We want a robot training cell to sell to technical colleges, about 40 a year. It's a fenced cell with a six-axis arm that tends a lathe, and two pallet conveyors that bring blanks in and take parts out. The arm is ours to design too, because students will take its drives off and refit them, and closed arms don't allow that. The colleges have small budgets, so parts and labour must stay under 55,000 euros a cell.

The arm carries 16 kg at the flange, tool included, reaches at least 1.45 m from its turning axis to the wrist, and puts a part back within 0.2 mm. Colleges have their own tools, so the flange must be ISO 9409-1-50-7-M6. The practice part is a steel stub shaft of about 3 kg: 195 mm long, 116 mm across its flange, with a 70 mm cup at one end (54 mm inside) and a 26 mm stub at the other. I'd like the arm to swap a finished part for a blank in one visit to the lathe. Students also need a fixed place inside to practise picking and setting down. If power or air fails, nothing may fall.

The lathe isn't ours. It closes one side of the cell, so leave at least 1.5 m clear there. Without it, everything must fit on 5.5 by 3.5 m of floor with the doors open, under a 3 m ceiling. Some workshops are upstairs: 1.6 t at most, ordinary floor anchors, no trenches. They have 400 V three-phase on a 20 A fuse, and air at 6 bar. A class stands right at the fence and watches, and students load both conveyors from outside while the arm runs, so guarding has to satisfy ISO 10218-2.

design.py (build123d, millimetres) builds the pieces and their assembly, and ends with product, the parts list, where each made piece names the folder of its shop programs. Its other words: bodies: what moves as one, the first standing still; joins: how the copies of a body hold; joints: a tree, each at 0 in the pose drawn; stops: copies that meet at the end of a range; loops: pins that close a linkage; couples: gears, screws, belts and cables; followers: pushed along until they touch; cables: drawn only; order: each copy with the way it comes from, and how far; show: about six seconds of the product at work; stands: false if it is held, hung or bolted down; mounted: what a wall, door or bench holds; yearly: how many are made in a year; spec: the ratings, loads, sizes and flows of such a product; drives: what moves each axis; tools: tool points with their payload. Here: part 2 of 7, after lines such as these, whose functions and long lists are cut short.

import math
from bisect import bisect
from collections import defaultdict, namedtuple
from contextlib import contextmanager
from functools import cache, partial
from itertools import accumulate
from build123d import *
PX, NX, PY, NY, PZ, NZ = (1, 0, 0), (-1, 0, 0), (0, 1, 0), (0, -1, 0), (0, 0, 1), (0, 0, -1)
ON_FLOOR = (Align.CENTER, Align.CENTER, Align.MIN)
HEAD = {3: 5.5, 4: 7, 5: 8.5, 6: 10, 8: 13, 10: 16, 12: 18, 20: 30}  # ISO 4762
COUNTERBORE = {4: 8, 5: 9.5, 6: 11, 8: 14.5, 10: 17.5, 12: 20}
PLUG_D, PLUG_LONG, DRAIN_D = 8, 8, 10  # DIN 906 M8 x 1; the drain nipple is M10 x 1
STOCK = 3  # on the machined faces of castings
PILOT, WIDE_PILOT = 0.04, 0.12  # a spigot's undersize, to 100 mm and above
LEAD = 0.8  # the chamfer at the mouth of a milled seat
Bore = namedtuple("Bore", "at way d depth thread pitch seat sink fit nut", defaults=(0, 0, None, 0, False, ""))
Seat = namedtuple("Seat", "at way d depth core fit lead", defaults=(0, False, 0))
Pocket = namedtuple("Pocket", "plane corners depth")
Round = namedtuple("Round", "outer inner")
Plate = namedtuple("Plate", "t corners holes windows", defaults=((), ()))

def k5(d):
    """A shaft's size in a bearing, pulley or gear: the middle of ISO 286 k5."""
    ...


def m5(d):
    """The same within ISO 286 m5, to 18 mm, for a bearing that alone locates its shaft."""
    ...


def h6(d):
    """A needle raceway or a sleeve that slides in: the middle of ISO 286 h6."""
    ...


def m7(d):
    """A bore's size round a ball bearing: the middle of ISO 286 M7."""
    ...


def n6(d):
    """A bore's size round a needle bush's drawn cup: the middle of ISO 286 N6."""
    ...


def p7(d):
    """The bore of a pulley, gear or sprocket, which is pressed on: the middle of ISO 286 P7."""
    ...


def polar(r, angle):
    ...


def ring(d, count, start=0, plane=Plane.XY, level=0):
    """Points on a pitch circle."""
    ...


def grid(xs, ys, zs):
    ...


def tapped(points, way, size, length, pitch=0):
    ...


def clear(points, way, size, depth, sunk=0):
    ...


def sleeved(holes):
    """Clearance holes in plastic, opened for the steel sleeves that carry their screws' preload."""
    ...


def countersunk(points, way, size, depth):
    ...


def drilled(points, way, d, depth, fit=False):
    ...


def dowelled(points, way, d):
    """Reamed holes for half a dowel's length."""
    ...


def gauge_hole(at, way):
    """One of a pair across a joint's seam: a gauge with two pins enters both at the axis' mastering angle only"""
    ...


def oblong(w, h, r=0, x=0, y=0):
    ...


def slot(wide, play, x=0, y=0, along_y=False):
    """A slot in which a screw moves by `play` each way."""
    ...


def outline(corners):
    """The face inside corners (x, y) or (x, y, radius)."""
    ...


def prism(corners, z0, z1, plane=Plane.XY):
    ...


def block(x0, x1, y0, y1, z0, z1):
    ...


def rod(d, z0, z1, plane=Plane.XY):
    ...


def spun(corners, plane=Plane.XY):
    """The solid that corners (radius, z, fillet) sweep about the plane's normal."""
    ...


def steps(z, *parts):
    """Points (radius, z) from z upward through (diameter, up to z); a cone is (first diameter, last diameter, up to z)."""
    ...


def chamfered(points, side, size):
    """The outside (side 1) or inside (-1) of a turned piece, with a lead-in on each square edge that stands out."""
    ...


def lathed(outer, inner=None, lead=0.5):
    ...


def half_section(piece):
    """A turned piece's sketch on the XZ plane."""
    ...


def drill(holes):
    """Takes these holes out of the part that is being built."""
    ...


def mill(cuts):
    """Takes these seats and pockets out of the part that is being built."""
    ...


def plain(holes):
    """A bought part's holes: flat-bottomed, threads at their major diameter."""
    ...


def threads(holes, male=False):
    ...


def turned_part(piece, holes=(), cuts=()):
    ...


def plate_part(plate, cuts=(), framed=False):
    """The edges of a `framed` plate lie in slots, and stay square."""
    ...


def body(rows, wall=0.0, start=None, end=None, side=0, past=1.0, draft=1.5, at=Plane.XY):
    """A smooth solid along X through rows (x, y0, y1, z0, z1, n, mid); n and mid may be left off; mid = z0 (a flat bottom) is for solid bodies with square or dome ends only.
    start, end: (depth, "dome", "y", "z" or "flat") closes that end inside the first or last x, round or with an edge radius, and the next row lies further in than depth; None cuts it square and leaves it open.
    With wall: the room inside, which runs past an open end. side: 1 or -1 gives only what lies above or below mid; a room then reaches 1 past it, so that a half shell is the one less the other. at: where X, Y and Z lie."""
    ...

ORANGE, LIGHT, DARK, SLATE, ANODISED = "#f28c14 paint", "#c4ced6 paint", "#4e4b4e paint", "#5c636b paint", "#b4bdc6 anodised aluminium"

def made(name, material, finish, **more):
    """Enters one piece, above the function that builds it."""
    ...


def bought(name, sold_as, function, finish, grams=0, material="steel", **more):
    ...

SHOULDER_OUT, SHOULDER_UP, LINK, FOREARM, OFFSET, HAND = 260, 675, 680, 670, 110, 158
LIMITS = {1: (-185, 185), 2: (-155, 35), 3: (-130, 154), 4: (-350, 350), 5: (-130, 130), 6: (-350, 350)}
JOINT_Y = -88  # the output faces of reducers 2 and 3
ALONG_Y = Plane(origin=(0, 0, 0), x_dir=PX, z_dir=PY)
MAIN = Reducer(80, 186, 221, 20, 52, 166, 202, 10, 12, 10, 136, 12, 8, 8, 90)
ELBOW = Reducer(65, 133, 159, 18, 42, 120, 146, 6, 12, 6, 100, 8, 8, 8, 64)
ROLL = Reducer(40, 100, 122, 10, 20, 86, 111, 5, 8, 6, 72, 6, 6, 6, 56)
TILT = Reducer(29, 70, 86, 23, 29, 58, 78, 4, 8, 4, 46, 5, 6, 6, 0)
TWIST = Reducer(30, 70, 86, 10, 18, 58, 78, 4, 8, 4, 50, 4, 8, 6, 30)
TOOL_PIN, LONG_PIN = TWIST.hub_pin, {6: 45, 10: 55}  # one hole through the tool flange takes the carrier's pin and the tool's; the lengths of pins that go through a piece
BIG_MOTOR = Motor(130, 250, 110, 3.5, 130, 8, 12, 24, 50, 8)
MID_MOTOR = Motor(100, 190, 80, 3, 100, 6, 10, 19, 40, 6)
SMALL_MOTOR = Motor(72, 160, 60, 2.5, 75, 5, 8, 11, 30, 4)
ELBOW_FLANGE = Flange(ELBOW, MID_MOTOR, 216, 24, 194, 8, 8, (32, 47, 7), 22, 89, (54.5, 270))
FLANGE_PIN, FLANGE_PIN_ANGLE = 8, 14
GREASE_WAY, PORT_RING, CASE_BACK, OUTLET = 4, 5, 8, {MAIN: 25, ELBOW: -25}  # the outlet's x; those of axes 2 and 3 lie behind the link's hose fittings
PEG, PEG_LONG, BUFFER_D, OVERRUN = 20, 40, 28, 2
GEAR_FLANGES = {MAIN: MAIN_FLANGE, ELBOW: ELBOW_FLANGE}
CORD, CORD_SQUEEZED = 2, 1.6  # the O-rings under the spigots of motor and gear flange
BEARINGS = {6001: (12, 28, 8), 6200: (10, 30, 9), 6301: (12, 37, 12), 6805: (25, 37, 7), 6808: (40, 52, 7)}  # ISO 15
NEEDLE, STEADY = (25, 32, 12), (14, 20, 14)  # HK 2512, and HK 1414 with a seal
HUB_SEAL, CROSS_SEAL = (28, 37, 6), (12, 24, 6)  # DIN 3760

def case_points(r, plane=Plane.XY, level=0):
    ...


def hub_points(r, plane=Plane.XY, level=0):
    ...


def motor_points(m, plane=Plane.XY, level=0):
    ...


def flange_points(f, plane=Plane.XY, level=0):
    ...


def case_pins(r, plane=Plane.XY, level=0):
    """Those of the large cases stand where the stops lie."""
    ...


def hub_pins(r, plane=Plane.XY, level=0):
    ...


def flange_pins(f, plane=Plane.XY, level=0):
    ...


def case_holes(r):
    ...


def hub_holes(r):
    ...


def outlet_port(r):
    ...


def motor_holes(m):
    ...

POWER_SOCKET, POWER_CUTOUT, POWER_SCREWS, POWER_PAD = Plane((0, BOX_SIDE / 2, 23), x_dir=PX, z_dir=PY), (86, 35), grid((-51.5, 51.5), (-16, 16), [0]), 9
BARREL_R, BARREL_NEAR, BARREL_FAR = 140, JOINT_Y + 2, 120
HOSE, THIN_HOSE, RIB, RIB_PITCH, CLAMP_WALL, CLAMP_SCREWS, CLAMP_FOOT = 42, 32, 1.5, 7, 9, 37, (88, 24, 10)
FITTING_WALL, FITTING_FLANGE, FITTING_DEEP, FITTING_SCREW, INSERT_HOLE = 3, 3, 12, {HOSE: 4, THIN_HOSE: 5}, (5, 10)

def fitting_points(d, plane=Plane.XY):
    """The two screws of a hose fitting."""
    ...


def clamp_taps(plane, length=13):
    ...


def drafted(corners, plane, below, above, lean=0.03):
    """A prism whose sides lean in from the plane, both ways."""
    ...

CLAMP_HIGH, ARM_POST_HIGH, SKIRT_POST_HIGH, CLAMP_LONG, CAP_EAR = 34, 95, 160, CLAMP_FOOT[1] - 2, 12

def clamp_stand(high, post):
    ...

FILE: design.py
@made("Arm hose post", "PA12", ORANGE)
def make_arm_hose_post():
    """The tool hose slides through its closed eye."""
    eye = Plane((0, 0, ARM_POST_HIGH), z_dir=PX)
    with BuildPart() as part:
        add([clamp_stand(ARM_POST_HIGH, True), rod(HOSE + 2 * CLAMP_WALL, -CLAMP_LONG / 2, CLAMP_LONG / 2, eye)])
        add(rod(HOSE + 4, -CLAMP_LONG, CLAMP_LONG, eye), mode=Mode.SUBTRACT)
    return part.part


# ---- link arm: x from axis 2 to axis 3; both reducers' cases lie in its hubs
LINK_INNER, LINK_OUTER, LINK_PARTING = JOINT_Y - 2, -210, -125
LINK_ROWS = [(0, -134, 134, 97, 209, (6, 6), 125), (90, -130, 130, 97, 208, (5.5, 6), 125), (200, -121, 121, 97, 204, (4.5, 6), 125), (340, -113, 113, 97, 203, (4, 6), 125),
             (560, -108, 108, 97, 203, (4, 6), 125), (LINK, -106, 106, 97, 203, (4, 6), 125)]
# A facet is scooped off the front edge of the outer face: a cone whose crease is an arc of radius FACET_R
FACET_X, FACET_Z, FACET_R, FACET_SLOPE, LINK_WALL = 520, -28, 2200, 0.42, 9
ELBOW_R = 120
LINK_HUBS = [(ALONG_Y, MAIN, BARREL_R), (Plane((LINK, 0, 0), x_dir=PX, z_dir=PY), ELBOW, ELBOW_R)]
LINK_PADS = [Plane((x, LINK_OUTER + 1, 48), x_dir=PZ, z_dir=NY) for x in (160, 476)]
LINK_PORTS = [Plane((plane.origin.X + OUTLET[r], LINK_OUTER, 0), x_dir=PZ, z_dir=NY) for plane, r, _ in LINK_HUBS]  # where the thin hose's lines enter and leave
LINK_CUTS = [cut for plane, r, size in LINK_HUBS for x in [plane.origin.X] for seat in [JOINT_Y - r.back] for cut in (
    Seat((x, LINK_INNER + STOCK, 0), NY, 2 * size + 6, STOCK, 2 * size - 40), Seat((x, seat + STOCK, 0), NY, r.flange + 4, STOCK, r.body - 2 * STOCK), Seat((x, seat, 0), NY, r.body, 30, r.body - 2 * STOCK, True, LEAD))]
LINK_HOLES = [h for plane, r, _ in LINK_HUBS for h in tapped(case_points(r, plane, JOINT_Y - r.back), NY, r.screw, 2 * r.screw + 2) + dowelled(case_pins(r, plane, JOINT_Y - r.back), NY, r.pin)]
LINK_HOLES += [h for p in LINK_PADS for h in clamp_taps(p, 22)] + gauge_hole((0, LINK_INNER - 8, 1 - BARREL_R), PZ) + gauge_hole((LINK + ELBOW_R - 1, LINK_INNER - 8, 0), NX)
LINK_HOLES += [h for port in LINK_PORTS for h in tapped(fitting_points(THIN_HOSE, port), PY, FITTING_SCREW[THIN_HOSE], LINK_WALL + 2)]


def link_facet(sunk):
    face, plane = sunk - LINK_ROWS[-1][4], Plane((FACET_X, 0, FACET_Z - FACET_R), x_dir=PX, z_dir=PY)
    return spun([(0, face - 30), (FACET_R + 30 / FACET_SLOPE, face - 30), (FACET_R - 60 / FACET_SLOPE, face + 60), (0, face + 60)], plane)


@cache
def link_skin():
    with BuildPart() as part:
        add(body(LINK_ROWS, at=Plane.XZ))
        add(link_facet(0), mode=Mode.SUBTRACT)
        for plane, _, r in LINK_HUBS:
            add(spun([(0, LINK_OUTER), (r - 3, LINK_OUTER, 14), (r, LINK_PARTING), (r - 1.5, LINK_INNER + STOCK), (0, LINK_INNER + STOCK)], plane))
        for pad in LINK_PADS:
            loft([pad.offset(-z) * outline(oblong(CLAMP_FOOT[0] + 2 + z / 4, CLAMP_FOOT[1] + 4 + z / 4, 6)) for z in (24, 0)])
    return part.part


@cache
def link_cores():
    with BuildPart() as room:
        add(body(LINK_ROWS, LINK_WALL, at=Plane.XZ))
        add(link_facet(LINK_WALL * math.hypot(1, FACET_SLOPE)), mode=Mode.SUBTRACT)
        for (plane, r, size), port in zip(LINK_HUBS, LINK_PORTS):
            seat, bore = JOINT_Y - r.back, r.body / 2 - STOCK
            low = seat - (26 if r is MAIN else 21)
            add(rod(2 * size - 6, seat - 25, 0, plane), mode=Mode.SUBTRACT)
            add(spun([(0, LINK_OUTER + 9), (size - 13, LINK_OUTER + 9, 6), (size - 12, seat - 9, 4), (r.ring / 2 + r.screw, low, 4), (bore, low), (bore, seat + STOCK), (size - 11, seat + STOCK, 4),
                      (size - 11, LINK_INNER + 45), (0, LINK_INNER + 45)], plane))
            add(rod(THIN_HOSE + 2 * FITTING_WALL + 2, -15, 35, port))
    return [room.part]


@made("Link arm", "aluminium A356", ORANGE)
def make_link_arm():
    with BuildPart() as part:
        add(link_skin())
        add(link_cores(), mode=Mode.SUBTRACT)
        mill(LINK_CUTS)
        drill(LINK_HOLES)
    return part.part


# ---- arm housing: the origin is on axis 3, axis 4 runs along x at z = OFFSET
ARM_REAR, BULKHEAD, SEAM = -168, -135, FOREARM - 250
ARM_FRONT, ARM_FAR = SEAM - 2, 72
COLLAR_X, COLLAR_ROOT = SEAM - 32, 67.5  # a cast groove sets off the collar that holds reducer 4
ARM_ROWS = [(ARM_REAR - STOCK, -10, 230, -60, 60, 6, 0), (-110, -9, 228, -62, 62, 5, 0), (0, -6, 220, -66, 66, 4, 0), (110, 6, 209, -72, 72, 3, 0), (200, 24, 198, -76, 76, 2.4, 0),
            (300, 35, 187, -73, 73, 2.1, 0), (370, 40, 180, -70, 70, 2, 0), (ARM_FRONT + STOCK, 41, 179, -69, 69, 2, 0)]
AXIS_3, AXIS_4 = ALONG_Y.offset(JOINT_Y), Plane((0, 0, OFFSET), x_dir=PY, z_dir=PX)
ROLL_SEAT = Plane((SEAM - ROLL.back, 0, OFFSET), x_dir=NZ, z_dir=PX)
ARM_SEAT, MOTOR_TUBE, MOTOR_PITCH, BELT_ROOM = JOINT_Y + ELBOW_FLANGE.thick, 74, 75, 68  # the floor of the belts' room is milled, 4 clear of the pulleys
PLATE_HALF, PLATE_SCREWS, PLATE_PINS, SLIDE_SCREWS = 59, grid((-47, 47), (-22, 22), [0]), grid((-47, 47), [0], [0]), grid((-47, 47), (-20, 20), [0])
ARM_TOP, BRACKETS_X, BRACKET_SCREWS = 230, (-90, 95), 20
ARM_POSTS = [Plane((200, 0, 214)), Plane((335, 0, 190))]
ARM_CLAMPS = [Plane((x, 0, 10), x_dir=PX, z_dir=NZ) for x in (180, 274)]
# Pads: the plane of the finished face, length, width
ARM_PADS = [(Plane((x, 0, ARM_TOP)), 32, 70) for x in BRACKETS_X] + [(post, 92, 28) for post in ARM_POSTS] + [(Plane((227, 0, 10), x_dir=PX, z_dir=NZ), 186, 28)]
ARM_CUTS = [Pocket(AXIS_4.offset(ARM_REAR - STOCK).reverse(), oblong(140, 260, 20), STOCK),
            Pocket(AXIS_4.offset(BULKHEAD - STOCK).reverse(), oblong(BELT_ROOM - 2, 2 * MOTOR_PITCH + BELT_ROOM - 2, BELT_ROOM / 2 - 1), STOCK),
            Seat((BULKHEAD, 0, OFFSET), PX, 46, 20, 40), Seat((BULKHEAD, 0, OFFSET), PX, m7(BEARINGS[6808][1]), BEARINGS[6808][2], 46, True, LEAD),
            Seat((ARM_FRONT + STOCK, 0, OFFSET), NX, 146, STOCK, 110), Seat((ARM_FRONT, 0, OFFSET), NX, ROLL.flange + 1, ROLL.back - 2, ROLL.body - 2 * STOCK),
            Seat((SEAM - ROLL.back, 0, OFFSET), NX, ROLL.body, 26, ROLL.body - 2 * STOCK, True, LEAD),
            Seat((0, BARREL_NEAR, 0), PY, ELBOW_FLANGE.d, ARM_SEAT - BARREL_NEAR - STOCK, ELBOW_FLANGE.d - 2 * STOCK, lead=LEAD),
            Seat((0, ARM_SEAT - STOCK, 0), PY, ELBOW_FLANGE.d, STOCK, 2 * MOTOR_TUBE, True),
            *[Pocket(plane.offset(STOCK + 1), oblong(long + 8, wide + 10, 10), STOCK + 1) for plane, long, wide in ARM_PADS]]
ARM_HOLES = (tapped([(ARM_REAR, y, OFFSET + z) for y, z, _ in PLATE_SCREWS + [(y, z + s * MOTOR_PITCH, 0) for y, z, _ in SLIDE_SCREWS for s in (-1, 1)]], PX, 6, 15)
             + dowelled([(ARM_REAR, y, OFFSET) for y, _, _ in PLATE_PINS], PX, 6) + tapped(case_points(ROLL, ROLL_SEAT), NX, ROLL.screw, 13)
             + dowelled(case_pins(ROLL, ROLL_SEAT), NX, ROLL.pin) + dowelled(flange_pins(ELBOW_FLANGE, ALONG_Y, ARM_SEAT), PY, FLANGE_PIN)
             + tapped(flange_points(ELBOW_FLANGE, ALONG_Y, ARM_SEAT), PY, 8, 18) + tapped(grid(BRACKETS_X, (-BRACKET_SCREWS, BRACKET_SCREWS), [ARM_TOP]), NZ, 6, 14)
             + [h for p in (*ARM_POSTS, *ARM_CLAMPS) for h in clamp_taps(p)])
ARM_GAUGES = gauge_hole((0, BARREL_NEAR + 8, ELBOW_R - 1), NZ) + gauge_hole((ARM_FRONT - 8, 0, ARM_ROWS[-1][1]), PZ)


@cache
def arm_skin():
    with BuildPart() as part:
        add(body(ARM_ROWS, at=Plane.XZ))
        add(spun([(0, BARREL_NEAR), (ELBOW_R - 1.5, BARREL_NEAR, 2), (ELBOW_R + 0.5, 0), (ELBOW_R - 1.5, ARM_FAR + 2, 8), (0, ARM_FAR + 2)], ALONG_Y))
        add(spun([(COLLAR_ROOT, COLLAR_X, 2), (COLLAR_ROOT + 8, COLLAR_X - 10), (COLLAR_ROOT + 8, COLLAR_X + 10)], AXIS_4), mode=Mode.SUBTRACT)
        for plane, long, wide in ARM_PADS:
            across = Plane(plane.origin, x_dir=plane.x_dir, z_dir=-plane.y_dir)
            add(drafted(oblong(long, 40, 0, 0, STOCK - 19), across, -wide / 2, wide / 2, 0.12 if long > 100 else 0.07))
    return part.part


@cache
def arm_cores():
    recess, nose = ELBOW_FLANGE.d / 2 - STOCK, ROLL.body / 2 - STOCK
    with BuildPart() as room:
        add(body(ARM_ROWS, 8, at=Plane.XZ))
        add(block(BULKHEAD + 17, SEAM - 44, -99, 99, -99, 299), mode=Mode.INTERSECT)
        add(rod(2 * ELBOW_R - 18, ARM_SEAT, ARM_FAR - 7, ALONG_Y))
        add([rod(2 * MOTOR_TUBE + 16, -99, 99, ALONG_Y), rod(2 * ELBOW_R - 6, -99, ARM_SEAT + 27, ALONG_Y)], mode=Mode.SUBTRACT)
        add(prism(oblong(BELT_ROOM, 2 * MOTOR_PITCH + BELT_ROOM, BELT_ROOM / 2 - 1), ARM_REAR - 45, BULKHEAD - STOCK, AXIS_4))
        add(rod(40, BULKHEAD - 10, BULKHEAD + 20, AXIS_4))
        add(spun([(0, SEAM - 50), (nose, SEAM - 50), (nose, SEAM - 17), (ROLL.flange / 2 - STOCK, SEAM - 17), (ROLL.flange / 2 - STOCK, SEAM + 45), (0, SEAM + 45)], AXIS_4))
    tube = spun([(0, BARREL_NEAR - 40), (recess, BARREL_NEAR - 40), (recess, ARM_SEAT - STOCK), (MOTOR_TUBE, ARM_SEAT - STOCK), (MOTOR_TUBE, ARM_FAR + 42), (0, ARM_FAR + 42)], ALONG_Y)
    return [room.part, tube]


@made("Arm housing", "aluminium A356", ORANGE)
def make_arm_housing():
    with BuildPart() as part:
        add(arm_skin())
        add(arm_cores(), mode=Mode.SUBTRACT)
        mill(ARM_CUTS)
        drill(ARM_HOLES + ARM_GAUGES)
    return part.part


# ---- wrist drive: three motors, two tubes and a shaft down the forearm; z of these pieces is the arm's x
# Motor 6 is dowelled in line with its shaft; motors 4 and 5 stand on slides, which are drawn outward to tension their belts.
PLATE_THICK, SLIDE_PLAY = 12.7, 2
MOTOR_FACE = ARM_REAR - PLATE_THICK
WRIST_MOTORS = {4: MOTOR_PITCH, 5: -MOTOR_PITCH, 6: 0}
PLATE_HOLES, MOTOR_TAPS = clear(PLATE_SCREWS, PZ, 6, PLATE_THICK), tapped(motor_points(SMALL_MOTOR), PZ, SMALL_MOTOR.screw, PLATE_THICK + 2)
MOTOR_PLATE = Plate(PLATE_THICK, oblong(2 * PLATE_HALF, MOTOR_PITCH - 1, 2), PLATE_HOLES + MOTOR_TAPS + drilled(PLATE_PINS, PZ, 6, PLATE_THICK + 1, True))
MOTOR_SEAT = Seat((0, 0, 0), PZ, SMALL_MOTOR.spigot, PLATE_THICK + 0.5, SMALL_MOTOR.spigot - 3, True, LEAD)
MOTOR_SLIDE = Plate(PLATE_THICK, [(-PLATE_HALF, -SMALL_MOTOR.frame / 2, 2), (PLATE_HALF, -SMALL_MOTOR.frame / 2, 2), (PLATE_HALF, 43, 26), (-PLATE_HALF, 43, 26)], MOTOR_TAPS)
SLIDE_SLOTS = [Pocket(Plane((x, y, 0), x_dir=PX, z_dir=NZ), slot(7, SLIDE_PLAY, along_y=True), PLATE_THICK + 0.5) for x, y, _ in SLIDE_SCREWS]
BELT_PITCH, PULLEY_WIDE, BIG_PULLEY, SMALL_PULLEY = 5, 12, 36, 20  # HTD 5M
PULLEY_AT = {4: -151, 5: -165}
MOUNTING, BIG_BEVEL, SMALL_BEVEL = 28, (2, 25, 8), (1.5, 20, 6)  # mitre gears: module, teeth, face width
BELT_SPAN, BELT_SLACK, BELT_BACK = {5: 190, 6: 155}, 1, 1.7  # a wrist belt goes on slack, and a roller on its back takes that up
CROSS_X = {n: BELT_SLACK / 2 - span for n, span in BELT_SPAN.items()}  # the cross shafts, from the wrist centre
NECK_D, HUB_LONG, HUB_FLOOR, HUB_RECESS, SHAFT = 132, 26, 20, MAIN.pilot, 12
HUB_BEARING = HUB_FLOOR - HUB_SEAL[2] - 0.5 - BEARINGS[6805][2]
FORK_SCREWS, FORK_PINS = [polar(55, a) for a in (-22, 22, 158, 202)], [polar(55, a) for a in (0, 180)]
FLAT = {12: 5, 25: 11.7, 40: 19.2}  # from the axis to the flat that drives, by diameter
# The twist shaft's tip bearing locates it both ways: a retainer holds the outer ring on a shoulder that is clear of the inner ring,
# and a screw in the shaft's end clamps inner ring, spacer and mitre gear. It is reached from the fork's gap, through a hole that a cap seals
TIP_SEAT, TIP_CAP, RETAINER_THICK, RETAINER_RING = -128, (24, 7), 2.28, 44
TIP_END, TIP_MOUTH = FOREARM + TIP_SEAT - 0.5, TIP_SEAT - BEARINGS[6200][2]


def flat(d, z0, z1):
    """The flat on +x of a shaft of diameter d."""
    return Pocket(Plane((d / 2 + 1, 0, (z0 + z1) / 2), x_dir=PZ, z_dir=PX), oblong(z1 - z0, d + 24, 0), d / 2 + 1 - FLAT[d])


def bevel_toe(gear):
    """From a mitre gear's apex to its small face."""
    m, teeth, face = gear
    r = m * teeth / 2
    return (1 - face / (r * math.sqrt(2))) * (r + 1.25 * m / math.sqrt(2))


BEVEL_BACK = {n: FOREARM + x - MOUNTING for n, x in CROSS_X.items()}
ROLL_TUBE = lathed(steps(PULLEY_AT[4], (k5(40), BULKHEAD + BEARINGS[6808][2]), (41.275, SEAM - ROLL.long), (k5(40), SEAM - 18)), steps(PULLEY_AT[4], (n6(NEEDLE[1]), PULLEY_AT[4] + NEEDLE[2]), (31, SEAM - 18)))
ROLL_TUBE_FLATS = [flat(40, PULLEY_AT[4] - 2, PULLEY_AT[4] + PULLEY_WIDE), flat(40, SEAM - ROLL.long, SEAM - 16)]
TUBE_END = BEVEL_BACK[5] + 11
STEADY_AT = TUBE_END - STEADY[2]  # with the twist shaft's bearing here, it whirls at 7300 rpm; it runs at 5125
TILT_TUBE = lathed(steps(PULLEY_AT[5], (h6(25), BULKHEAD), (25.4, SEAM + HUB_BEARING), (k5(25), TUBE_END)), steps(PULLEY_AT[5], (19.3, STEADY_AT), (n6(STEADY[1]), TUBE_END)))
TILT_TUBE_FLATS = [flat(25, PULLEY_AT[5] - 2, PULLEY_AT[5] + PULLEY_WIDE), flat(25, BEVEL_BACK[5], TUBE_END + 2)]
TUBE_SPACER = lathed(steps(SEAM + HUB_BEARING + BEARINGS[6805][2], (h6(HUB_SEAL[0]), BEVEL_BACK[5])), steps(SEAM + HUB_BEARING + BEARINGS[6805][2], (25.1, BEVEL_BACK[5])), 0.3)
TWIST_D, COUPLING_ENDS, CROSS_PIN_AT = 17.462, (-166, -76), -86
TWIST_SHAFT = lathed(steps(COUPLING_ENDS[1] - 20, (SHAFT + 0.02, COUPLING_ENDS[1]), (TWIST_D, STEADY_AT - 1.5), (h6(STEADY[0]), BEVEL_BACK[6]), (k5(SHAFT), BEVEL_BACK[6] + 16), (m5(BEARINGS[6200][0]), TIP_END)))
TWIST_SHAFT_CUTS, TIP_TAP = [flat(SHAFT, BEVEL_BACK[6], BEVEL_BACK[6] + 18)], tapped([(0, 0, TIP_END)], NZ, 6, 16)
TIP_SPACER_LONG = round(TIP_MOUTH - CROSS_X[6] + bevel_toe(SMALL_BEVEL), 2)
TIP_SPACER = lathed(steps(-TIP_SPACER_LONG, (14, 0)), steps(-TIP_SPACER_LONG, (BEARINGS[6200][0] + 0.2, 0)), 0.3)
# The retainer is open toward the cross shaft's gear.
RETAINER_SCREWS = ring(RETAINER_RING, 4)[:3]
RETAINER = Plate(RETAINER_THICK, [(28, -6, 2), (28, 28, 27), (-28, 28, 27), (-28, -6, 2), (-12.5, -6), (-12.5, 12.5, 12.5), (12.5, 12.5, 12.5), (12.5, -6)], clear(RETAINER_SCREWS, PZ, 4, RETAINER_THICK))
COUPLING = lathed(steps(COUPLING_ENDS[0], (TWIST_D, COUPLING_ENDS[1])), steps(COUPLING_ENDS[0], (SMALL_MOTOR.shaft, COUPLING_ENDS[1] - 21), (SHAFT, COUPLING_ENDS[1])))
KEYWAY = [Pocket(Plane((10, 0, COUPLING_ENDS[0] + 4), x_dir=PZ, z_dir=PX), oblong(24, SMALL_MOTOR.key + 0.05, 1.7), 6)]
CROSS_PIN = drilled([(TWIST_D / 2, 0, CROSS_PIN_AT)], NX, 4, TWIST_D + 1, True)
HUB = lathed(steps(-3, (ROLL.pilot - PILOT, 0), (NECK_D, HUB_LONG)), steps(-3, (32, HUB_BEARING), (m7(BEARINGS[6805][1]), HUB_FLOOR), (HUB_RECESS, HUB_LONG)))
HUB_HOLES = clear(hub_points(ROLL, level=HUB_FLOOR), NZ, ROLL.hub_screw, HUB_FLOOR, 7)
HUB_TAPS = (tapped([(*p, HUB_LONG) for p in FORK_SCREWS], NZ, 8, HUB_LONG + 2.5) + dowelled([(*p, HUB_LONG) for p in FORK_PINS], NZ, 6) + dowelled(hub_pins(ROLL), PZ, ROLL.hub_pin))
HUB_GAUGE = gauge_hole((NECK_D / 2, 0, 8), NX)


@made("Motor plate", "aluminium 6061-T6", ORANGE)
def make_motor_plate():
    return plate_part(MOTOR_PLATE, [MOTOR_SEAT])


@made("Motor slide", "aluminium 6061-T6", ORANGE)
def make_motor_slide():
    return plate_part(MOTOR_SLIDE, [MOTOR_SEAT, *SLIDE_SLOTS])


@made("Tube spacer", "steel C45", "steel")
def make_tube_spacer():
    return turned_part(TUBE_SPACER)


@made("Roll tube", "steel C45", "steel")
def make_roll_tube():
    return turned_part(ROLL_TUBE, cuts=ROLL_TUBE_FLATS)


@made("Tilt tube", "bearing steel 100Cr6", "steel")
def make_tilt_tube():
    return turned_part(TILT_TUBE, cuts=TILT_TUBE_FLATS)


@made("Twist shaft", "steel C45", "steel")
def make_twist_shaft():
    return turned_part(TWIST_SHAFT, CROSS_PIN + TIP_TAP, TWIST_SHAFT_CUTS)


@made("Tip spacer", "free-cutting steel 11SMnPb30", "steel")
def make_tip_spacer():
    return turned_part(TIP_SPACER)


@made("Bearing retainer", "steel DC01", "steel")
def make_bearing_retainer():
    return plate_part(RETAINER)


@made("Twist coupling", "steel C45", "steel")
def make_twist_coupling():
    return turned_part(COUPLING, CROSS_PIN, KEYWAY)


@made("Wrist hub", "aluminium 6061-T6", ORANGE)
def make_wrist_hub():
    return turned_part(HUB, HUB_HOLES + HUB_TAPS + HUB_GAUGE)


# ---- wrist fork and hand: the origin is the wrist centre, z runs along the piece, y along axis 5
# The mitre gears in both run in semi-fluid gear grease, NLGI 00, behind lip seals; each room has a plug to fill and one to drain, and the sleeves are set with sealant
FORK_REAR, FORK_HALF, FORK_NOSE, GAP_HALF, GAP_ROOT = SEAM - FOREARM, 60, 58, 45, -112
FORK_FACE, FORK_ROOM = FORK_REAR + HUB_LONG, 80
FORK = lathed(steps(FORK_REAR + HUB_FLOOR + CORD_SQUEEZED, (HUB_RECESS - 2 * PILOT, FORK_FACE), (NECK_D, FORK_FACE + 2), (NECK_D, 160, -170), (160, FORK_NOSE + 1)),
              steps(FORK_REAR + HUB_FLOOR + CORD_SQUEEZED, (FORK_ROOM, TIP_MOUTH), (m7(BEARINGS[6200][1]), TIP_SEAT), (0, FORK_NOSE + 1)))
FORK_SIDE = [(FORK_REAR - 20, -68, 0), (FORK_NOSE, -FORK_NOSE + 0.5, 55), (FORK_NOSE, FORK_NOSE - 0.5, 55), (FORK_REAR - 20, 68, 0)]
SLEEVE_D, SLEEVE_IN, SLEEVE_FLANGE, SLEEVE_RING, BELT_AT = 40, MOUNTING + 1, (60, 3), 50, 64
ROLLER_X, ROLLER_D, ECCENTRIC = -80, 20, 2
COVER_HIGH, COVER_NOSE, COVER_TAIL, COVER_SCREWS = 20, 54, 34, [(34, -34), (34, 34), (-120, -33), (-120, 33)]


def cheek(side, y):
    """The plane at y on the left (1) or right (-1) cheek: its x runs along the piece."""
    return Plane((0, side * y, 0), x_dir=PZ, z_dir=(0, side, 0))


def pulley_r(teeth):
    return teeth * BELT_PITCH / 2 / math.pi - 0.57


def roller_at(n):
    """Where a wrist belt's roller stands when the slack is taken up: x from the wrist centre, y across the belt."""
    a, b = -ROLLER_X, ROLLER_X - CROSS_X[n]
    return ROLLER_X, round(pulley_r(SMALL_PULLEY) + BELT_BACK + ROLLER_D / 2 - math.sqrt(2 * BELT_SLACK * a * b / (a + b)), 1)


CHEEKS = {5: 1, 6: -1}  # the side of each axis' belt
FORK_FLATS = [Pocket(cheek(s, 81), oblong(310, 170, 10, FORK_FACE + 145), 81 - FORK_HALF) for s in (1, -1)]
FORK_GAP = [Pocket(Plane((s * 69, 0, GAP_ROOT + 100), x_dir=PZ, z_dir=(s, 0, 0)), oblong(200, 2 * GAP_HALF, 12), 69.5) for s in (1, -1)]
TILT_FACE = FORK_HALF + 1 - TILT.long
FORK_SEATS = [Seat((0, FORK_HALF, 0), NY, TILT.flange + 1, FORK_HALF - TILT_FACE - TILT.front), Seat((0, TILT_FACE + TILT.front, 0), NY, TILT.body, 11, 0, True, LEAD),
              Seat((0, -FORK_HALF, 0), PY, 47, 16), Seat((0, -FORK_HALF, 0), PY, m7(BEARINGS[6808][1]), BEARINGS[6808][2], 47, True, LEAD),
              *[Seat((0, s * FORK_HALF, CROSS_X[n]), (0, -s, 0), SLEEVE_D, FORK_HALF - SLEEVE_IN + 1, 0, True, LEAD) for n, s in CHEEKS.items()]]
TILT_SEAT = Plane((0, TILT_FACE + TILT.front, 0), x_dir=PZ, z_dir=NY)
FORK_HOLES = tapped(case_points(TILT, TILT_SEAT), NY, TILT.screw, 11.5) + drilled(case_pins(TILT, TILT_SEAT), NY, TILT.pin, 11.5, True)
for n, s in CHEEKS.items():
    face, (x, y) = cheek(s, FORK_HALF), roller_at(n)
    FORK_HOLES += tapped([tuple(face.from_local_coords(p)) for p in COVER_SCREWS + [(CROSS_X[n] + u, v) for u, v, _ in ring(SLEEVE_RING, 4, 45)]], (0, -s, 0), 4, 10)
    FORK_HOLES += tapped([tuple(face.from_local_coords((x + ECCENTRIC, y)))], (0, -s, 0), 5, 11)
FORK_BOLTS = [Bore((*p, GAP_ROOT), NZ, 10, GAP_ROOT - FORK_FACE) for p in FORK_SCREWS]  # ISO 273 coarse
FORK_PLUG_X = 65
FORK_PLUGS = [h for s in (-1, 1) for h in tapped([(s * FORK_PLUG_X, 0, -160)], (-s, 0, 0), PLUG_D, FORK_PLUG_X - FORK_ROOM / 2 + 2.5, 1)]
FORK_DRILLED = FORK_BOLTS + FORK_PLUGS + dowelled([(*p, FORK_FACE) for p in FORK_PINS], PZ, 6) + gauge_hole((FORK_NOSE + 1, 52, -10), NX)
FORK_DRILLED += drilled([(0, 0, GAP_ROOT)], NZ, TIP_CAP[0], GAP_ROOT - TIP_SEAT + 1, True) + tapped([(x, y, TIP_MOUTH) for x, y, _ in RETAINER_SCREWS], PZ, 4, 11)
# Two rubber pads on the root of the gap meet the hand's round nose at the ends of axis 5
PAD_D, PAD_TIP, PAD_HIGH = 16, 13.4, 5.5
PAD_X = round((TWIST.flange / 2 + math.sin(math.radians(LIMITS[5][1])) * (GAP_ROOT + PAD_HIGH)) / math.cos(math.radians(LIMITS[5][1])) - PAD_TIP / 2, 1)
COVER_HOLES = clear([(*p, COVER_HIGH) for p in COVER_SCREWS], NZ, 4, COVER_HIGH, 8)


@made("Wrist fork", "aluminium 6061-T6", ORANGE)
def make_wrist_fork():
    with BuildPart() as part:
        revolve(half_section(FORK), Axis.Z)
        mill(FORK_FLATS)
        extrude(cheek(1, 0) * outline(FORK_SIDE), 90, both=True, mode=Mode.INTERSECT)
        mill(FORK_GAP + FORK_SEATS)
        drill(FORK_HOLES + FORK_DRILLED)
    return part.part


@made("Wrist cover", "PA12", ORANGE)
def make_wrist_cover():
    with BuildPart() as part:
        extrude(outline([(CROSS_X[5] - COVER_TAIL, -COVER_TAIL + 1, 29), (COVER_NOSE, -COVER_NOSE - 5, 53), (COVER_NOSE, COVER_NOSE + 5, 53), (CROSS_X[5] - COVER_TAIL, COVER_TAIL - 1, 29)]), COVER_HIGH)
        fillet(part.edges().group_by(Axis.Z)[-1], 8)
        with BuildSketch():
            Circle(TILT.flange / 2 + 0.5)
            with Locations((CROSS_X[5] / 2, 0)):
                SlotCenterToCenter(-CROSS_X[5], 50)
            with Locations((ROLLER_X, 0)):
                SlotCenterToCenter(2 * roller_at(6)[1], ROLLER_D + 4 * ECCENTRIC + 2, rotation=90)
        extrude(amount=COVER_HIGH - 2.8, mode=Mode.SUBTRACT)
        with BuildSketch():
            with Locations((sum(CROSS_X.values()) / 2, 0)):
                SlotCenterToCenter(CROSS_X[6] - CROSS_X[5], SLEEVE_FLANGE[0] + 1)
        extrude(amount=SLEEVE_FLANGE[1] + 0.5, mode=Mode.SUBTRACT)
        drill(sleeved(COVER_HOLES))
    return part.part


HAND_HALF, FLANGE_THICK = GAP_HALF - 1, 18
TWIST_FACE = HAND - FLANGE_THICK
HAND_FRONT, HAND_BEARING = TWIST_FACE - TWIST.back, MOUNTING + 3
HAND_ROUND = lathed(steps(-HAND_HALF - 1, (112, 46), (112, TWIST.flange, 76), (TWIST.flange, HAND_FRONT)),
                    steps(-HAND_HALF - 1, (0, 0), (34, HAND_BEARING), (m7(BEARINGS[6301][1]), HAND_BEARING + BEARINGS[6301][2]), (44, TWIST_FACE - TWIST.long - 1), (TWIST.body, HAND_FRONT)))
HAND_SIDE = [(-HAND_HALF, -HAND_HALF, 43), (HAND_FRONT + 20, -HAND_HALF, 0), (HAND_FRONT + 20, HAND_HALF, 0), (-HAND_HALF, HAND_HALF, 43)]
HAND_FLATS = [Pocket(cheek(s, 57), oblong(150, 110, 10, 15), 57 - HAND_HALF) for s in (1, -1)]
HAND_SEATS = [Seat((0, HAND_HALF, 0), NY, TILT.body + 2, HAND_HALF - TILT_FACE - 2), Seat((0, TILT_FACE + 2, 0), NY, TILT.carrier, 2, 0, True, LEAD),
              Seat((0, -HAND_HALF, 0), PY, 34, HAND_HALF + 17.5), Seat((0, -HAND_HALF, 0), PY, SLEEVE_D, HAND_HALF - SLEEVE_IN + 0.5, 34, True, LEAD)]
HAND_HOLES = tapped(hub_points(TILT, cheek(1, TILT_FACE)), NY, TILT.hub_screw, 13) + dowelled(hub_pins(TILT, cheek(1, TILT_FACE)), NY, TILT.hub_pin)
KNUCKLE_SCREW_AT, KNUCKLE_SLOT, KNUCKLE_SPOT = 37, 2, 36

# The set screw's hole starts on a spot face
HAND_SPOT = [Seat((HAND_HALF, -KNUCKLE_SCREW_AT, 0), NX, COUNTERBORE[6], HAND_HALF - KNUCKLE_SPOT)]
KNUCKLE_TAP = tapped([(KNUCKLE_SPOT, -KNUCKLE_SCREW_AT, 0)], NX, 6, KNUCKLE_SPOT - SLEEVE_D / 2 + 2.5)
HAND_PLUGS = [h for s in (-1, 1) for h in tapped([(s * HAND_HALF, 0, 8)], (-s, 0, 0), PLUG_D, 33, 1)]
HAND_DRILLED = (tapped(case_points(TWIST, level=HAND_FRONT), NZ, TWIST.screw, 10) + dowelled(case_pins(TWIST, level=HAND_FRONT), NZ, TWIST.pin) + HAND_PLUGS
                + gauge_hole((HAND_HALF, 28, -10), NX) + gauge_hole((TWIST.flange / 2, 0, 100), NX))


@made("Hand", "aluminium 6061-T6", ORANGE)
def make_hand():
    with BuildPart() as part:
        revolve(half_section(HAND_ROUND), Axis.Z)
        mill(HAND_FLATS)
        extrude(cheek(1, 0) * outline(HAND_SIDE), 60, both=True, mode=Mode.INTERSECT)
        mill(HAND_SEATS + HAND_SPOT)
        drill(HAND_HOLES + KNUCKLE_TAP + HAND_DRILLED)
    return part.part


# Cross shafts and their sleeves: z runs outward from the mitre gears' apex
# The gears' thrust goes through the shaft's collar and both bearings to the sleeve's outer shoulder. Screws hold the flanged sleeves, and a set screw in its slot the knuckle's.
SLEEVE_END = FORK_HALF + 2
CROSS_BEARINGS = (SLEEVE_IN + 2, SLEEVE_END - CROSS_SEAL[2] - BEARINGS[6001][2])
SLEEVE_BORE = [(m7(BEARINGS[6001][1]), SLEEVE_END - CROSS_SEAL[2])]
SLEEVE = lathed(steps(SLEEVE_IN, (h6(SLEEVE_D), FORK_HALF), (SLEEVE_FLANGE[0], FORK_HALF + SLEEVE_FLANGE[1])), steps(SLEEVE_IN, *SLEEVE_BORE, (CROSS_SEAL[1], FORK_HALF + SLEEVE_FLANGE[1])))
SLEEVE_HOLES = countersunk(ring(SLEEVE_RING, 4, 45, level=FORK_HALF + SLEEVE_FLANGE[1]), NZ, 4, SLEEVE_FLANGE[1])
KNUCKLE_SLEEVE = lathed(steps(SLEEVE_IN, (k5(SLEEVE_D), FORK_HALF), (43.5, SLEEVE_END)), steps(SLEEVE_IN, *SLEEVE_BORE, (CROSS_SEAL[1], SLEEVE_END)))
KNUCKLE_CUTS = [Pocket(Plane((SLEEVE_D / 2 + 1, 0, KNUCKLE_SCREW_AT), x_dir=PZ, z_dir=PX), oblong(6.2, 30, 0), KNUCKLE_SLOT + 1)]
SPACER = lathed(steps(CROSS_BEARINGS[0] + BEARINGS[6001][2], (15.5, CROSS_BEARINGS[1])), steps(CROSS_BEARINGS[0] + BEARINGS[6001][2], (SHAFT + 0.2, CROSS_BEARINGS[1])), 0.3)
CROSS_SHAFT = lathed(steps(18, (k5(SHAFT), MOUNTING), (15.5, CROSS_BEARINGS[0]), (k5(SHAFT), BELT_AT + PULLEY_WIDE)))
CROSS_FLATS = [flat(SHAFT, 16, MOUNTING), flat(SHAFT, BELT_AT, BELT_AT + PULLEY_WIDE + 2)]
HAND_SHAFT = lathed(steps(18, (m5(SHAFT), TWIST_FACE - TWIST.long + 15)))
HAND_SHAFT_FLATS = [flat(SHAFT, 16, MOUNTING), flat(SHAFT, TWIST_FACE - TWIST.long, TWIST_FACE - TWIST.long + 17)]
# Tool flange to ISO 9409-1-50-7-M6
TOOL_RING, TOOL_RECESS, TOOL_PIN_OUT = 50, 31.5, 6  # each tool brings its own pin, which stands out this far
TOOL_FLANGE = lathed(steps(-3, (TWIST.pilot - PILOT, 0), (63 - 0.02, FLANGE_THICK)), steps(-3, (16, FLANGE_THICK - 6), (TOOL_RECESS, FLANGE_THICK)))
TOOL_FLANGE_SCREWS = clear(hub_points(TWIST, level=FLANGE_THICK), NZ, TWIST.hub_screw, FLANGE_THICK, 6)
TOOL_FLANGE_HOLES = tapped(ring(TOOL_RING, 8, level=FLANGE_THICK)[1:], NZ, 6, 12) + drilled([(TOOL_RING / 2, 0, FLANGE_THICK)], NZ, TOOL_PIN, FLANGE_THICK + 1, True)


@made("Bearing sleeve", "steel C45", "steel")
def make_bearing_sleeve():
    return turned_part(SLEEVE, SLEEVE_HOLES)


@made("Knuckle sleeve", "steel C45", "steel")
def make_knuckle_sleeve():
    return turned_part(KNUCKLE_SLEEVE, cuts=KNUCKLE_CUTS)


@made("Bearing spacer", "free-cutting steel 11SMnPb30", "steel")
def make_bearing_spacer():
    return turned_part(SPACER)


@made("Cross shaft", "steel C45", "steel")
def make_cross_shaft():
    return turned_part(CROSS_SHAFT, cuts=CROSS_FLATS)


@made("Hand shaft", "steel C45", "steel")
def make_hand_shaft():
    return turned_part(HAND_SHAFT, cuts=HAND_SHAFT_FLATS)


@made("Tool flange", "stainless steel 303", "stainless steel")
def make_tool_flange():
    return turned_part(TOOL_FLANGE, TOOL_FLANGE_SCREWS + TOOL_FLANGE_HOLES)


# ================================================================ bought parts of the arm
def d_bore(d, z0, z1):
    """A finished bore with the flat that drives."""
    return rod(d, z0, z1) - block(FLAT[round(d)], d, -d, d, z0 - 1, z1 + 1)


def keyway(m, z0, z1):
    """To DIN 6885, for this motor's shaft."""
    return block(0, m.shaft / 2 + 0.4 * m.key + 0.2, -m.key / 2, m.key / 2, z0, z1)


def keyed_bore(m, z0, z1):
    return rod(p7(m.shaft), z0, z1) + keyway(m, z0, z1)


def main_bearing(r, play=0):
    """The large cases are closed at the back."""
    back = CASE_BACK - play - r.long if r in GEAR_FLANGES else -r.long
    return steps(back, (r.carrier + play, -0.65 * r.long - play / 2), (r.carrier + 4 + play, -0.35 * r.long + play / 2), (r.carrier + play, 0))


def input_steps(r, play=0):
    """The outside of a wrist reducer's eccentric input shaft."""
    d = 48 if r is ROLL else 20
    return steps(-r.long, (d + play, -0.7 * r.long - play / 2), (d + 4 + play, -0.4 * r.long + play / 2), (d + play, -6 + play))


def reducer_case(r):
    outside = steps(-r.long, *([(r.body - (WIDE_PILOT if r.body > 100 else PILOT), -r.back)] if r.back < r.long else []), (r.flange, -r.front), (r.body - (PILOT if r is TILT else 4), -5))
    back = steps(-r.long, (0, 2 - r.long), (GEAR_FLANGES[r].gear, CASE_BACK - 0.1 - r.long)) if r in GEAR_FLANGES else []
    with BuildPart() as part:
        revolve(half_section(Round(chamfered(outside, 1, 0.4), [*back, *main_bearing(r, 0.1)[:-1], (r.carrier / 2 + 0.05, -5)])), Axis.Z)
        plain(case_holes(r) + drilled(case_pins(r, level=-r.front), NZ, r.pin, r.back - r.front) + (outlet_port(r) if back else []))
    return part.part


def reducer_carrier(r):
    if f := GEAR_FLANGES.get(r):
        inside = steps(CASE_BACK - r.long, (r.carrier - 6, CASE_BACK + 4 - r.long), (f.gear, -24), (f.seal[0] + 3, -3 - CORD_SQUEEZED), (r.pilot, 0))
    else:
        inside = input_steps(r, 0.1) + steps(-5.9, (30 if r is ROLL else 8, -4), (r.pilot or 8, 0))
    with BuildPart() as part:
        revolve(half_section(Round(chamfered(main_bearing(r), 1, 0.4), inside)), Axis.Z)
        plain(hub_holes(r) + dowelled(hub_pins(r)[:1 if r is TWIST else 2], NZ, r.hub_pin))
        if f:  # the grease's way to the input gear and to the room at the back
            port = polar(*f.fill)
            plain([Bore((*port, 0), NZ, GREASE_WAY, r.long, seat=(PORT_RING + 2 * CORD, CORD_SQUEEZED)), Bore((0, 0, -14), (*polar(1, f.fill[1]), 0), GREASE_WAY, f.fill[0])])
    return part.part


def input_gear(f):
    top = f.thick - 9
    with BuildPart() as part:
        revolve(half_section(lathed(steps(3 - f.reducer.long, (f.gear - 0.1, -22), (f.seal[0], top)))), Axis.Z)
        add(keyed_bore(f.motor, f.thick - f.motor.reach, top), mode=Mode.SUBTRACT)
    return part.part


def wrist_input(r):
    with BuildPart() as part:
        revolve(half_section(Round(input_steps(r), steps(-r.long, (29 if r is ROLL else 0, -6)))), Axis.Z)
        if r is TILT:
            add(d_bore(SHAFT, TILT_FACE - BELT_AT - PULLEY_WIDE, -r.long))
        else:
            add(d_bore(40, -r.long, -17.5) if r is ROLL else d_bore(SHAFT, -r.long, 15.5 - r.long), mode=Mode.SUBTRACT)
    return part.part


def motor_room(m):
    return 0.74 * m.frame, 0.44 * m.frame


def motor_case(m):
    """With its stator."""
    notch = m.ring / 2 / math.sqrt(2) - HEAD[m.screw] / 2 - 1
    with BuildPart() as part:
        extrude(outline(oblong(m.frame, m.frame, m.frame / 10)), m.long, dir=NZ)
        chamfer(part.edges().group_by(Axis.Z)[0], m.frame / 30)
        with Locations(*grid((-notch - 25, notch + 25), (-notch - 25, notch + 25), [-m.long])):
            Box(50, 50, m.long - m.flange, align=ON_FLOOR, mode=Mode.SUBTRACT)
        Cylinder(m.spigot / 2 - 0.01, m.spigot_long, align=ON_FLOOR)
        add([rod(m.frame / 4.5, m.frame / 2 - 1, m.frame / 2 + 16, Plane((0, y * m.frame / 7, 24 - m.long), z_dir=PX)) for y in (-1, 1)])  # keyed power and resolver sockets
        add([rod(d, a * m.long, b * m.long) for d, (a, b) in zip(motor_room(m), ((-0.95, -0.64), (-0.6, -0.08)))] + [rod(m.shaft + 0.1, -0.7 * m.long, m.spigot_long)], mode=Mode.SUBTRACT)
        plain(motor_holes(m))
    return part.part


def motor_rotor(m):
    with BuildPart() as part:
        revolve(half_section(Round(steps(-0.93 * m.long, (m.shaft, -0.6 * m.long + 0.1), (m.shaft + 6, -0.54 * m.long), (motor_room(m)[1] - 1, -0.13 * m.long), (m.shaft + 6, -0.08 * m.long - 0.1), (m.shaft, 0), (k5(m.shaft), m.reach)),
                                   steps(-0.93 * m.long, (0, m.reach)))), Axis.Z)
        add(block(0, m.shaft / 2 + 0.4 * m.key, -m.key / 2, m.key / 2, 0.35 * m.reach, m.reach - 3))
    return part.part


def motor_ring(m, what):
    """The brake or the resolver, in the motor's case."""
    low, high = {"brake": (-0.8, -0.64), "resolver": (-0.92, -0.84)}[what]
    return plain_ring(m.shaft + 1, motor_room(m)[0], low * m.long, high * m.long)


def plain_ring(bore, d, z0, z1, lead=0):
    with BuildPart() as part:
        revolve(half_section(lathed(steps(z0, (d, z1)), steps(z0, (bore, z1)), lead)), Axis.Z)
    return part.part


def o_ring(bore):
    with BuildPart() as part:
        Torus((bore + CORD) / 2, CORD / 2)
    return part.part


def bearing_ring(number, outer):
    bore, d, wide = BEARINGS[number]
    race = round(bore + 0.32 * (d - bore), 1)
    return plain_ring(race + 0.1, d, 0, wide, 0.3) if outer else plain_ring(bore, race, 0, wide, 0.3)


def toothed_rim(teeth, z):
    with BuildPart() as part:
        with BuildSketch(Plane.XY.offset(z)):
            Circle(pulley_r(teeth))
            with PolarLocations(pulley_r(teeth) - 0.5, teeth):
                Circle(1.5, mode=Mode.SUBTRACT)
        extrude(amount=PULLEY_WIDE)
    return part.part


def pulley(teeth, bore, flanged):
    """One pulley of each pair has no flanges, so that the belt slides on and off."""
    with BuildPart() as part:
        add(toothed_rim(teeth, 0))
        if flanged:
            add([rod(2 * pulley_r(teeth) + 2.8, z, z + 1.2) for z in (0, PULLEY_WIDE - 1.2)])
        add(d_bore(p7(bore), 0, PULLEY_WIDE), mode=Mode.SUBTRACT)
    return part.part


def motor_pulley(n):
    """z = 0 is the motor's face. The pulley is pressed on until the step in its bore meets the shaft's end."""
    m, low, high = SMALL_MOTOR, PULLEY_AT[5] - MOTOR_FACE, PULLEY_AT[4] + PULLEY_WIDE - MOTOR_FACE
    with BuildPart() as part:
        add([toothed_rim(BIG_PULLEY, PULLEY_AT[n] - MOTOR_FACE), rod(28, low, high)])
        add([keyed_bore(m, low, m.reach), rod(m.shaft - 4, low, high), keyway(m, low, high)], mode=Mode.SUBTRACT)
    return part.part


def belt(teeth, span):
    with BuildPart() as part:
        with BuildSketch(Plane.XY.offset(1.5)):
            with Locations((span / 2, 0)):
                SlotCenterToCenter(span, 2 * (pulley_r(teeth) + BELT_BACK))
                SlotCenterToCenter(span, 2 * pulley_r(teeth) + 0.04, mode=Mode.SUBTRACT)
        extrude(amount=9)
    return part.part


def rolled_belt(n):
    """A wrist belt from the wrist centre along -x, with the bight that its roller presses in."""
    span, (x, y), r = -CROSS_X[n], roller_at(n), pulley_r(SMALL_PULLEY)
    lean = [math.asin((r + BELT_BACK + ROLLER_D / 2 + 0.02) / math.hypot(run, y)) - math.atan2(y, run) for run in (-x, span + x)]
    middle = (lean[0] - lean[1]) / 2

    def face(out):
        bight = ROLLER_D / 2 + 0.02 + BELT_BACK - out
        dip, (a, b) = bight / math.cos(sum(lean) / 2), [(r + out) * math.tan(math.pi / 4 + v / 2) for v in lean]
        return [(r + out, -r - out, r + out), (r + out, a, r + out), (x + dip * math.sin(middle), y - dip * math.cos(middle), bight), (-span - r - out, b, r + out), (-span - r - out, -r - out, r + out)]

    with BuildPart() as part:
        add(prism(face(BELT_BACK), 1.5, 10.5))
        add(prism(face(0.02), 1.5, 10.5), mode=Mode.SUBTRACT)
    return part.part


ROLLER_HIGH = BELT_AT + PULLEY_WIDE - FORK_HALF
ROLLER_HOLE = countersunk([(ECCENTRIC, 0, ROLLER_HIGH)], NZ, 5, ROLLER_HIGH)


def roller_bush():
    """A spanner turns it about its screw, which then clamps it."""
    with BuildPart() as part:
        with BuildSketch():
            RegularPolygon(8.5, 6, major_radius=False)
        extrude(amount=4.8)
        add([rod(13, 4.8, ROLLER_HIGH - 0.9), rod(17, ROLLER_HIGH - 0.9, ROLLER_HIGH)])
        drill(ROLLER_HOLE)
    return part.part


def set_screw(d, long):
    """A set screw or a screw plug; its top is z = 0."""
    with BuildPart() as part:
        revolve(half_section(lathed(steps(-long, (d, 0)), lead=0.1 * d)), Axis.Z)
        with BuildSketch():
            RegularPolygon(d / 4, 6, major_radius=False)
        extrude(amount=-d / 2, mode=Mode.SUBTRACT)
    return part.part


def tube_fitting(capped):
    """The tube goes into its head or, if that is capped, onto a barb behind its thread."""
    barb, d = [(4.6, -PLUG_LONG)] * capped, DRAIN_D if capped else PLUG_D
    with BuildPart() as part:
        low = -PLUG_LONG - 12 * capped
        revolve(half_section(lathed(steps(low, *barb, (d, 0), (d + 4, 12)), steps(low, (3, 8), (0 if capped else 6, 12)))), Axis.Z)
    return part.part


def sealing_cap():
    """Its closed face is z = 0."""
    d, long = TIP_CAP
    with BuildPart() as part:
        revolve(half_section(lathed(steps(-long, (d, 0)), steps(-long, (d - 4, -2), (0, 0)))), Axis.Z)
    return part.part


def rubber_pad():
    with BuildPart() as part:
        add(spun([(0, 0), (PAD_D / 2, 0), (PAD_TIP / 2, -PAD_HIGH), (0, -PAD_HIGH)]))
    return part.part


POWER_HOLES = clear([(x, y, 4) for x, y, _ in POWER_SCREWS], NZ, 4, 4)


def power_socket():
    """A bulkhead housing with its hood latched on; the cable enters from above the hood."""
    with BuildPart() as part:
        add([prism(oblong(113.5, 43, 3), 0, 4), prism(oblong(93, 43, 6), 4, 29), prism(oblong(91, 41, 8), 29, 92), rod(36, 92, 112), prism(oblong(POWER_CUTOUT[0] - 4, POWER_CUTOUT[1] - 2, 3), -12, 0)])
        plain(POWER_HOLES)
    return part.part


def bevel(gear, bore):
    """A mitre gear: its apex is the origin, its back at z = MOUNTING, a tooth on +x."""
    m, teeth, face = gear
    r = m * teeth / 2
    k, cone = 1 - face / (r * math.sqrt(2)), lambda h: (r + h * m / math.sqrt(2), r - h * m / math.sqrt(2))
    root, flank = cone(-1.25), [(-1.4, 0.95), (0, 0.7), (1, 0.28)]
    tooth = [Vector(cone(h)[0], s * w * m, cone(h)[1]) for s, side in ((1, flank), (-1, flank[::-1])) for h, w in side]
    nose = [(0, 17), (15.5, 17), (15.5, bevel_toe(gear))] if gear is BIG_BEVEL else [(0, bevel_toe(gear))]
    with BuildPart() as part:
        add(spun([*nose, (k * root[0], bevel_toe(gear)), root, (0.72 * r, root[1]), (0.72 * r, MOUNTING), (0, MOUNTING)]))
        with PolarLocations(0, teeth):
            add(Solid.make_loft([Wire.make_polygon([p * s for p in tooth]) for s in (k + 0.004, 0.996)], ruled=True))
        add(d_bore(p7(bore), 0, MOUNTING), mode=Mode.SUBTRACT)
    return part.part


def socket(d, long):
    """A keyed round plug on its bulkhead socket; the M20 x 1.5 stud points to -z."""
    with BuildPart() as part:
        revolve(half_section(lathed(steps(-14, (20, 0), (d + 4, 6), (d, long - 12), (d, d - 10, long)), steps(-14, (14, long)))), Axis.Z)
    return part.part


STUD = threads(tapped([(0, 0, 0)], NZ, 20, 14, 1.5), True)
for size, m, rating, grams in (("Big", BIG_MOTOR, "2.8 kW 9 Nm", 13500), ("Mid", MID_MOTOR, "1.3 kW 4.2 Nm", 6800), ("Small", SMALL_MOTOR, "0.6 kW 1.3 Nm", 2700)):
    sold_as = f"AC servo motor 400 V {rating}, frame {m.frame}, with 24 V brake and resolver"
    bought(f"{size} motor case", sold_as, partial(motor_case, m), "#232326 paint", 0.66 * grams, "aluminium")
    bought(f"{size} motor rotor", sold_as, partial(motor_rotor, m), "steel", 0.2 * grams)
    for what, finish, share in (("brake", "blackened steel", 0.11), ("resolver", "brass", 0.03)):
        bought(f"{size} motor {what}", sold_as, partial(motor_ring, m, what), finish, share * grams)
for size, r, rating, grams in (("Main", MAIN, "125:1 1225 Nm", 14000), ("Elbow", ELBOW, "125:1 412 Nm", 6300), ("Roll", ROLL, "80:1 120 Nm, hollow shaft", 2100), ("Tilt", TILT, "80:1 70 Nm", 850), ("Twist", TWIST, "50:1 45 Nm", 850)):
    sold_as = f"sealed cycloidal reducer {rating}, {r.flange} mm, with output bearings"
    bought(f"{size} reducer case", sold_as, partial(reducer_case, r), "blackened steel", 0.35 * grams, threads=threads(outlet_port(r)) if r in GEAR_FLANGES else None)
    bought(f"{size} reducer carrier", sold_as, partial(reducer_carrier, r), "steel", 0.6 * grams, threads=threads(hub_holes(r)))
    f = GEAR_FLANGES.get(r)
    bought(f"{size} reducer input", sold_as, partial(input_gear, f) if f else partial(wrist_input, r), "steel", 0.05 * grams)
    if f:
        bought(f"{size} lip seal", "radial shaft seal DIN 3760 {} x {} x {}".format(*f.seal), partial(plain_ring, f.seal[0] - 0.3, f.seal[1], 0, f.seal[2], 0.5), "black rubber", 25, "rubber NBR")
        for what, spigot in (("motor", f.motor.spigot), ("flange", r.pilot)):
            bought(f"{size} {what} O ring", f"ORING {spigot - 5}x{CORD}", partial(o_ring, spigot - 5), "black rubber", material="rubber NBR")
for number, sizes in BEARINGS.items():
    sold_as = "ball bearing {}-2RS C3, {} x {} x {}".format(number, *sizes)
    for what in ("inner", "outer"):
        bought(f"Bearing {number} {what}", sold_as, partial(bearing_ring, number, what == "outer"), "steel")
for name, (bore, d, wide), kind in (("Needle bush", NEEDLE, "HK 2512"), ("Steady bush", STEADY, "HK 1414 RS, sealed")):
    bought(name, f"drawn cup needle bearing {kind}", partial(plain_ring, bore + 0.035, d, 0, wide, 0.4), "steel", 0.055 * d * wide)  # the bore is F8, as pressed in
for name, seal in (("Hub lip seal", HUB_SEAL), ("Cross lip seal", CROSS_SEAL)):
    bought(name, "radial shaft seal DIN 3760 {} x {} x {}".format(*seal), partial(plain_ring, seal[0] - 0.3, seal[1], 0, seal[2], 0.5), "black rubber", material="rubber NBR")
for name, sold_as, shape, d, finish, material in (("Grease plug", "taper screw plug DIN 906 M8x1", partial(set_screw, PLUG_D, PLUG_LONG), PLUG_D, "zinc steel", "steel"),
                                                  ("Tube fitting", "push-in fitting M8x1 for 6 mm tube", partial(tube_fitting, False), PLUG_D, "brass", "brass"),
                                                  ("Drain nipple", "bulkhead drain nipple M10x1 for 6 mm tube, with screw cap", partial(tube_fitting, True), DRAIN_D, "brass", "brass")):
    bought(name, sold_as, shape, finish, material=material, threads=threads(tapped([(0, 0, 0)], NZ, d, PLUG_LONG, 1), True))
bought("Port O ring", f"ORING {PORT_RING}x{CORD}", partial(o_ring, PORT_RING), "black rubber", material="rubber NBR")
bought("Sealing cap", "rubber-cased sealing cap {} x {}".format(*TIP_CAP), sealing_cap, "black rubber", material="rubber NBR")
bought("Knuckle screw", "ISO4026 M6x25", partial(set_screw, 6, 25), "zinc steel")
bought("Buffer ring", f"polyurethane buffer sleeve {PEG} x {BUFFER_D} x 9, 95 Shore A", partial(plain_ring, PEG - 0.5, BUFFER_D, -9, 0), "black rubber", material="TPU")
bought("Buffer pad", f"FOOT {PAD_D}x{PAD_HIGH}", rubber_pad, "black rubber", material="rubber")
bought("Roller bush", f"eccentric belt tension roller {ROLLER_D} x 10 on needles", roller_bush, "steel")
bought("Tension roller", f"eccentric belt tension roller {ROLLER_D} x 10 on needles", partial(plain_ring, 13.06, ROLLER_D, 4.9, ROLLER_HIGH - 1, 0.3), "steel")
MOTOR_PULLEYS = {4: "Motor pulley", 5: "Tilt motor pulley"}
for n, end in ((4, "hub"), (5, "rim")):
    bought(MOTOR_PULLEYS[n], f"plain timing pulley HTD 36-5M-09, stepped keyed bore 11 P7 from the {end}", partial(motor_pulley, n), "aluminium", 95, "aluminium")
for name, teeth, bore in (("Roll pulley", BIG_PULLEY, 40), ("Tilt pulley", BIG_PULLEY, 25), ("Wrist pulley", SMALL_PULLEY, SHAFT)):
    bought(name, f"flanged timing pulley HTD {teeth}-5M-09, D bore {bore} P7", partial(pulley, teeth, bore, True), "aluminium", material="aluminium")
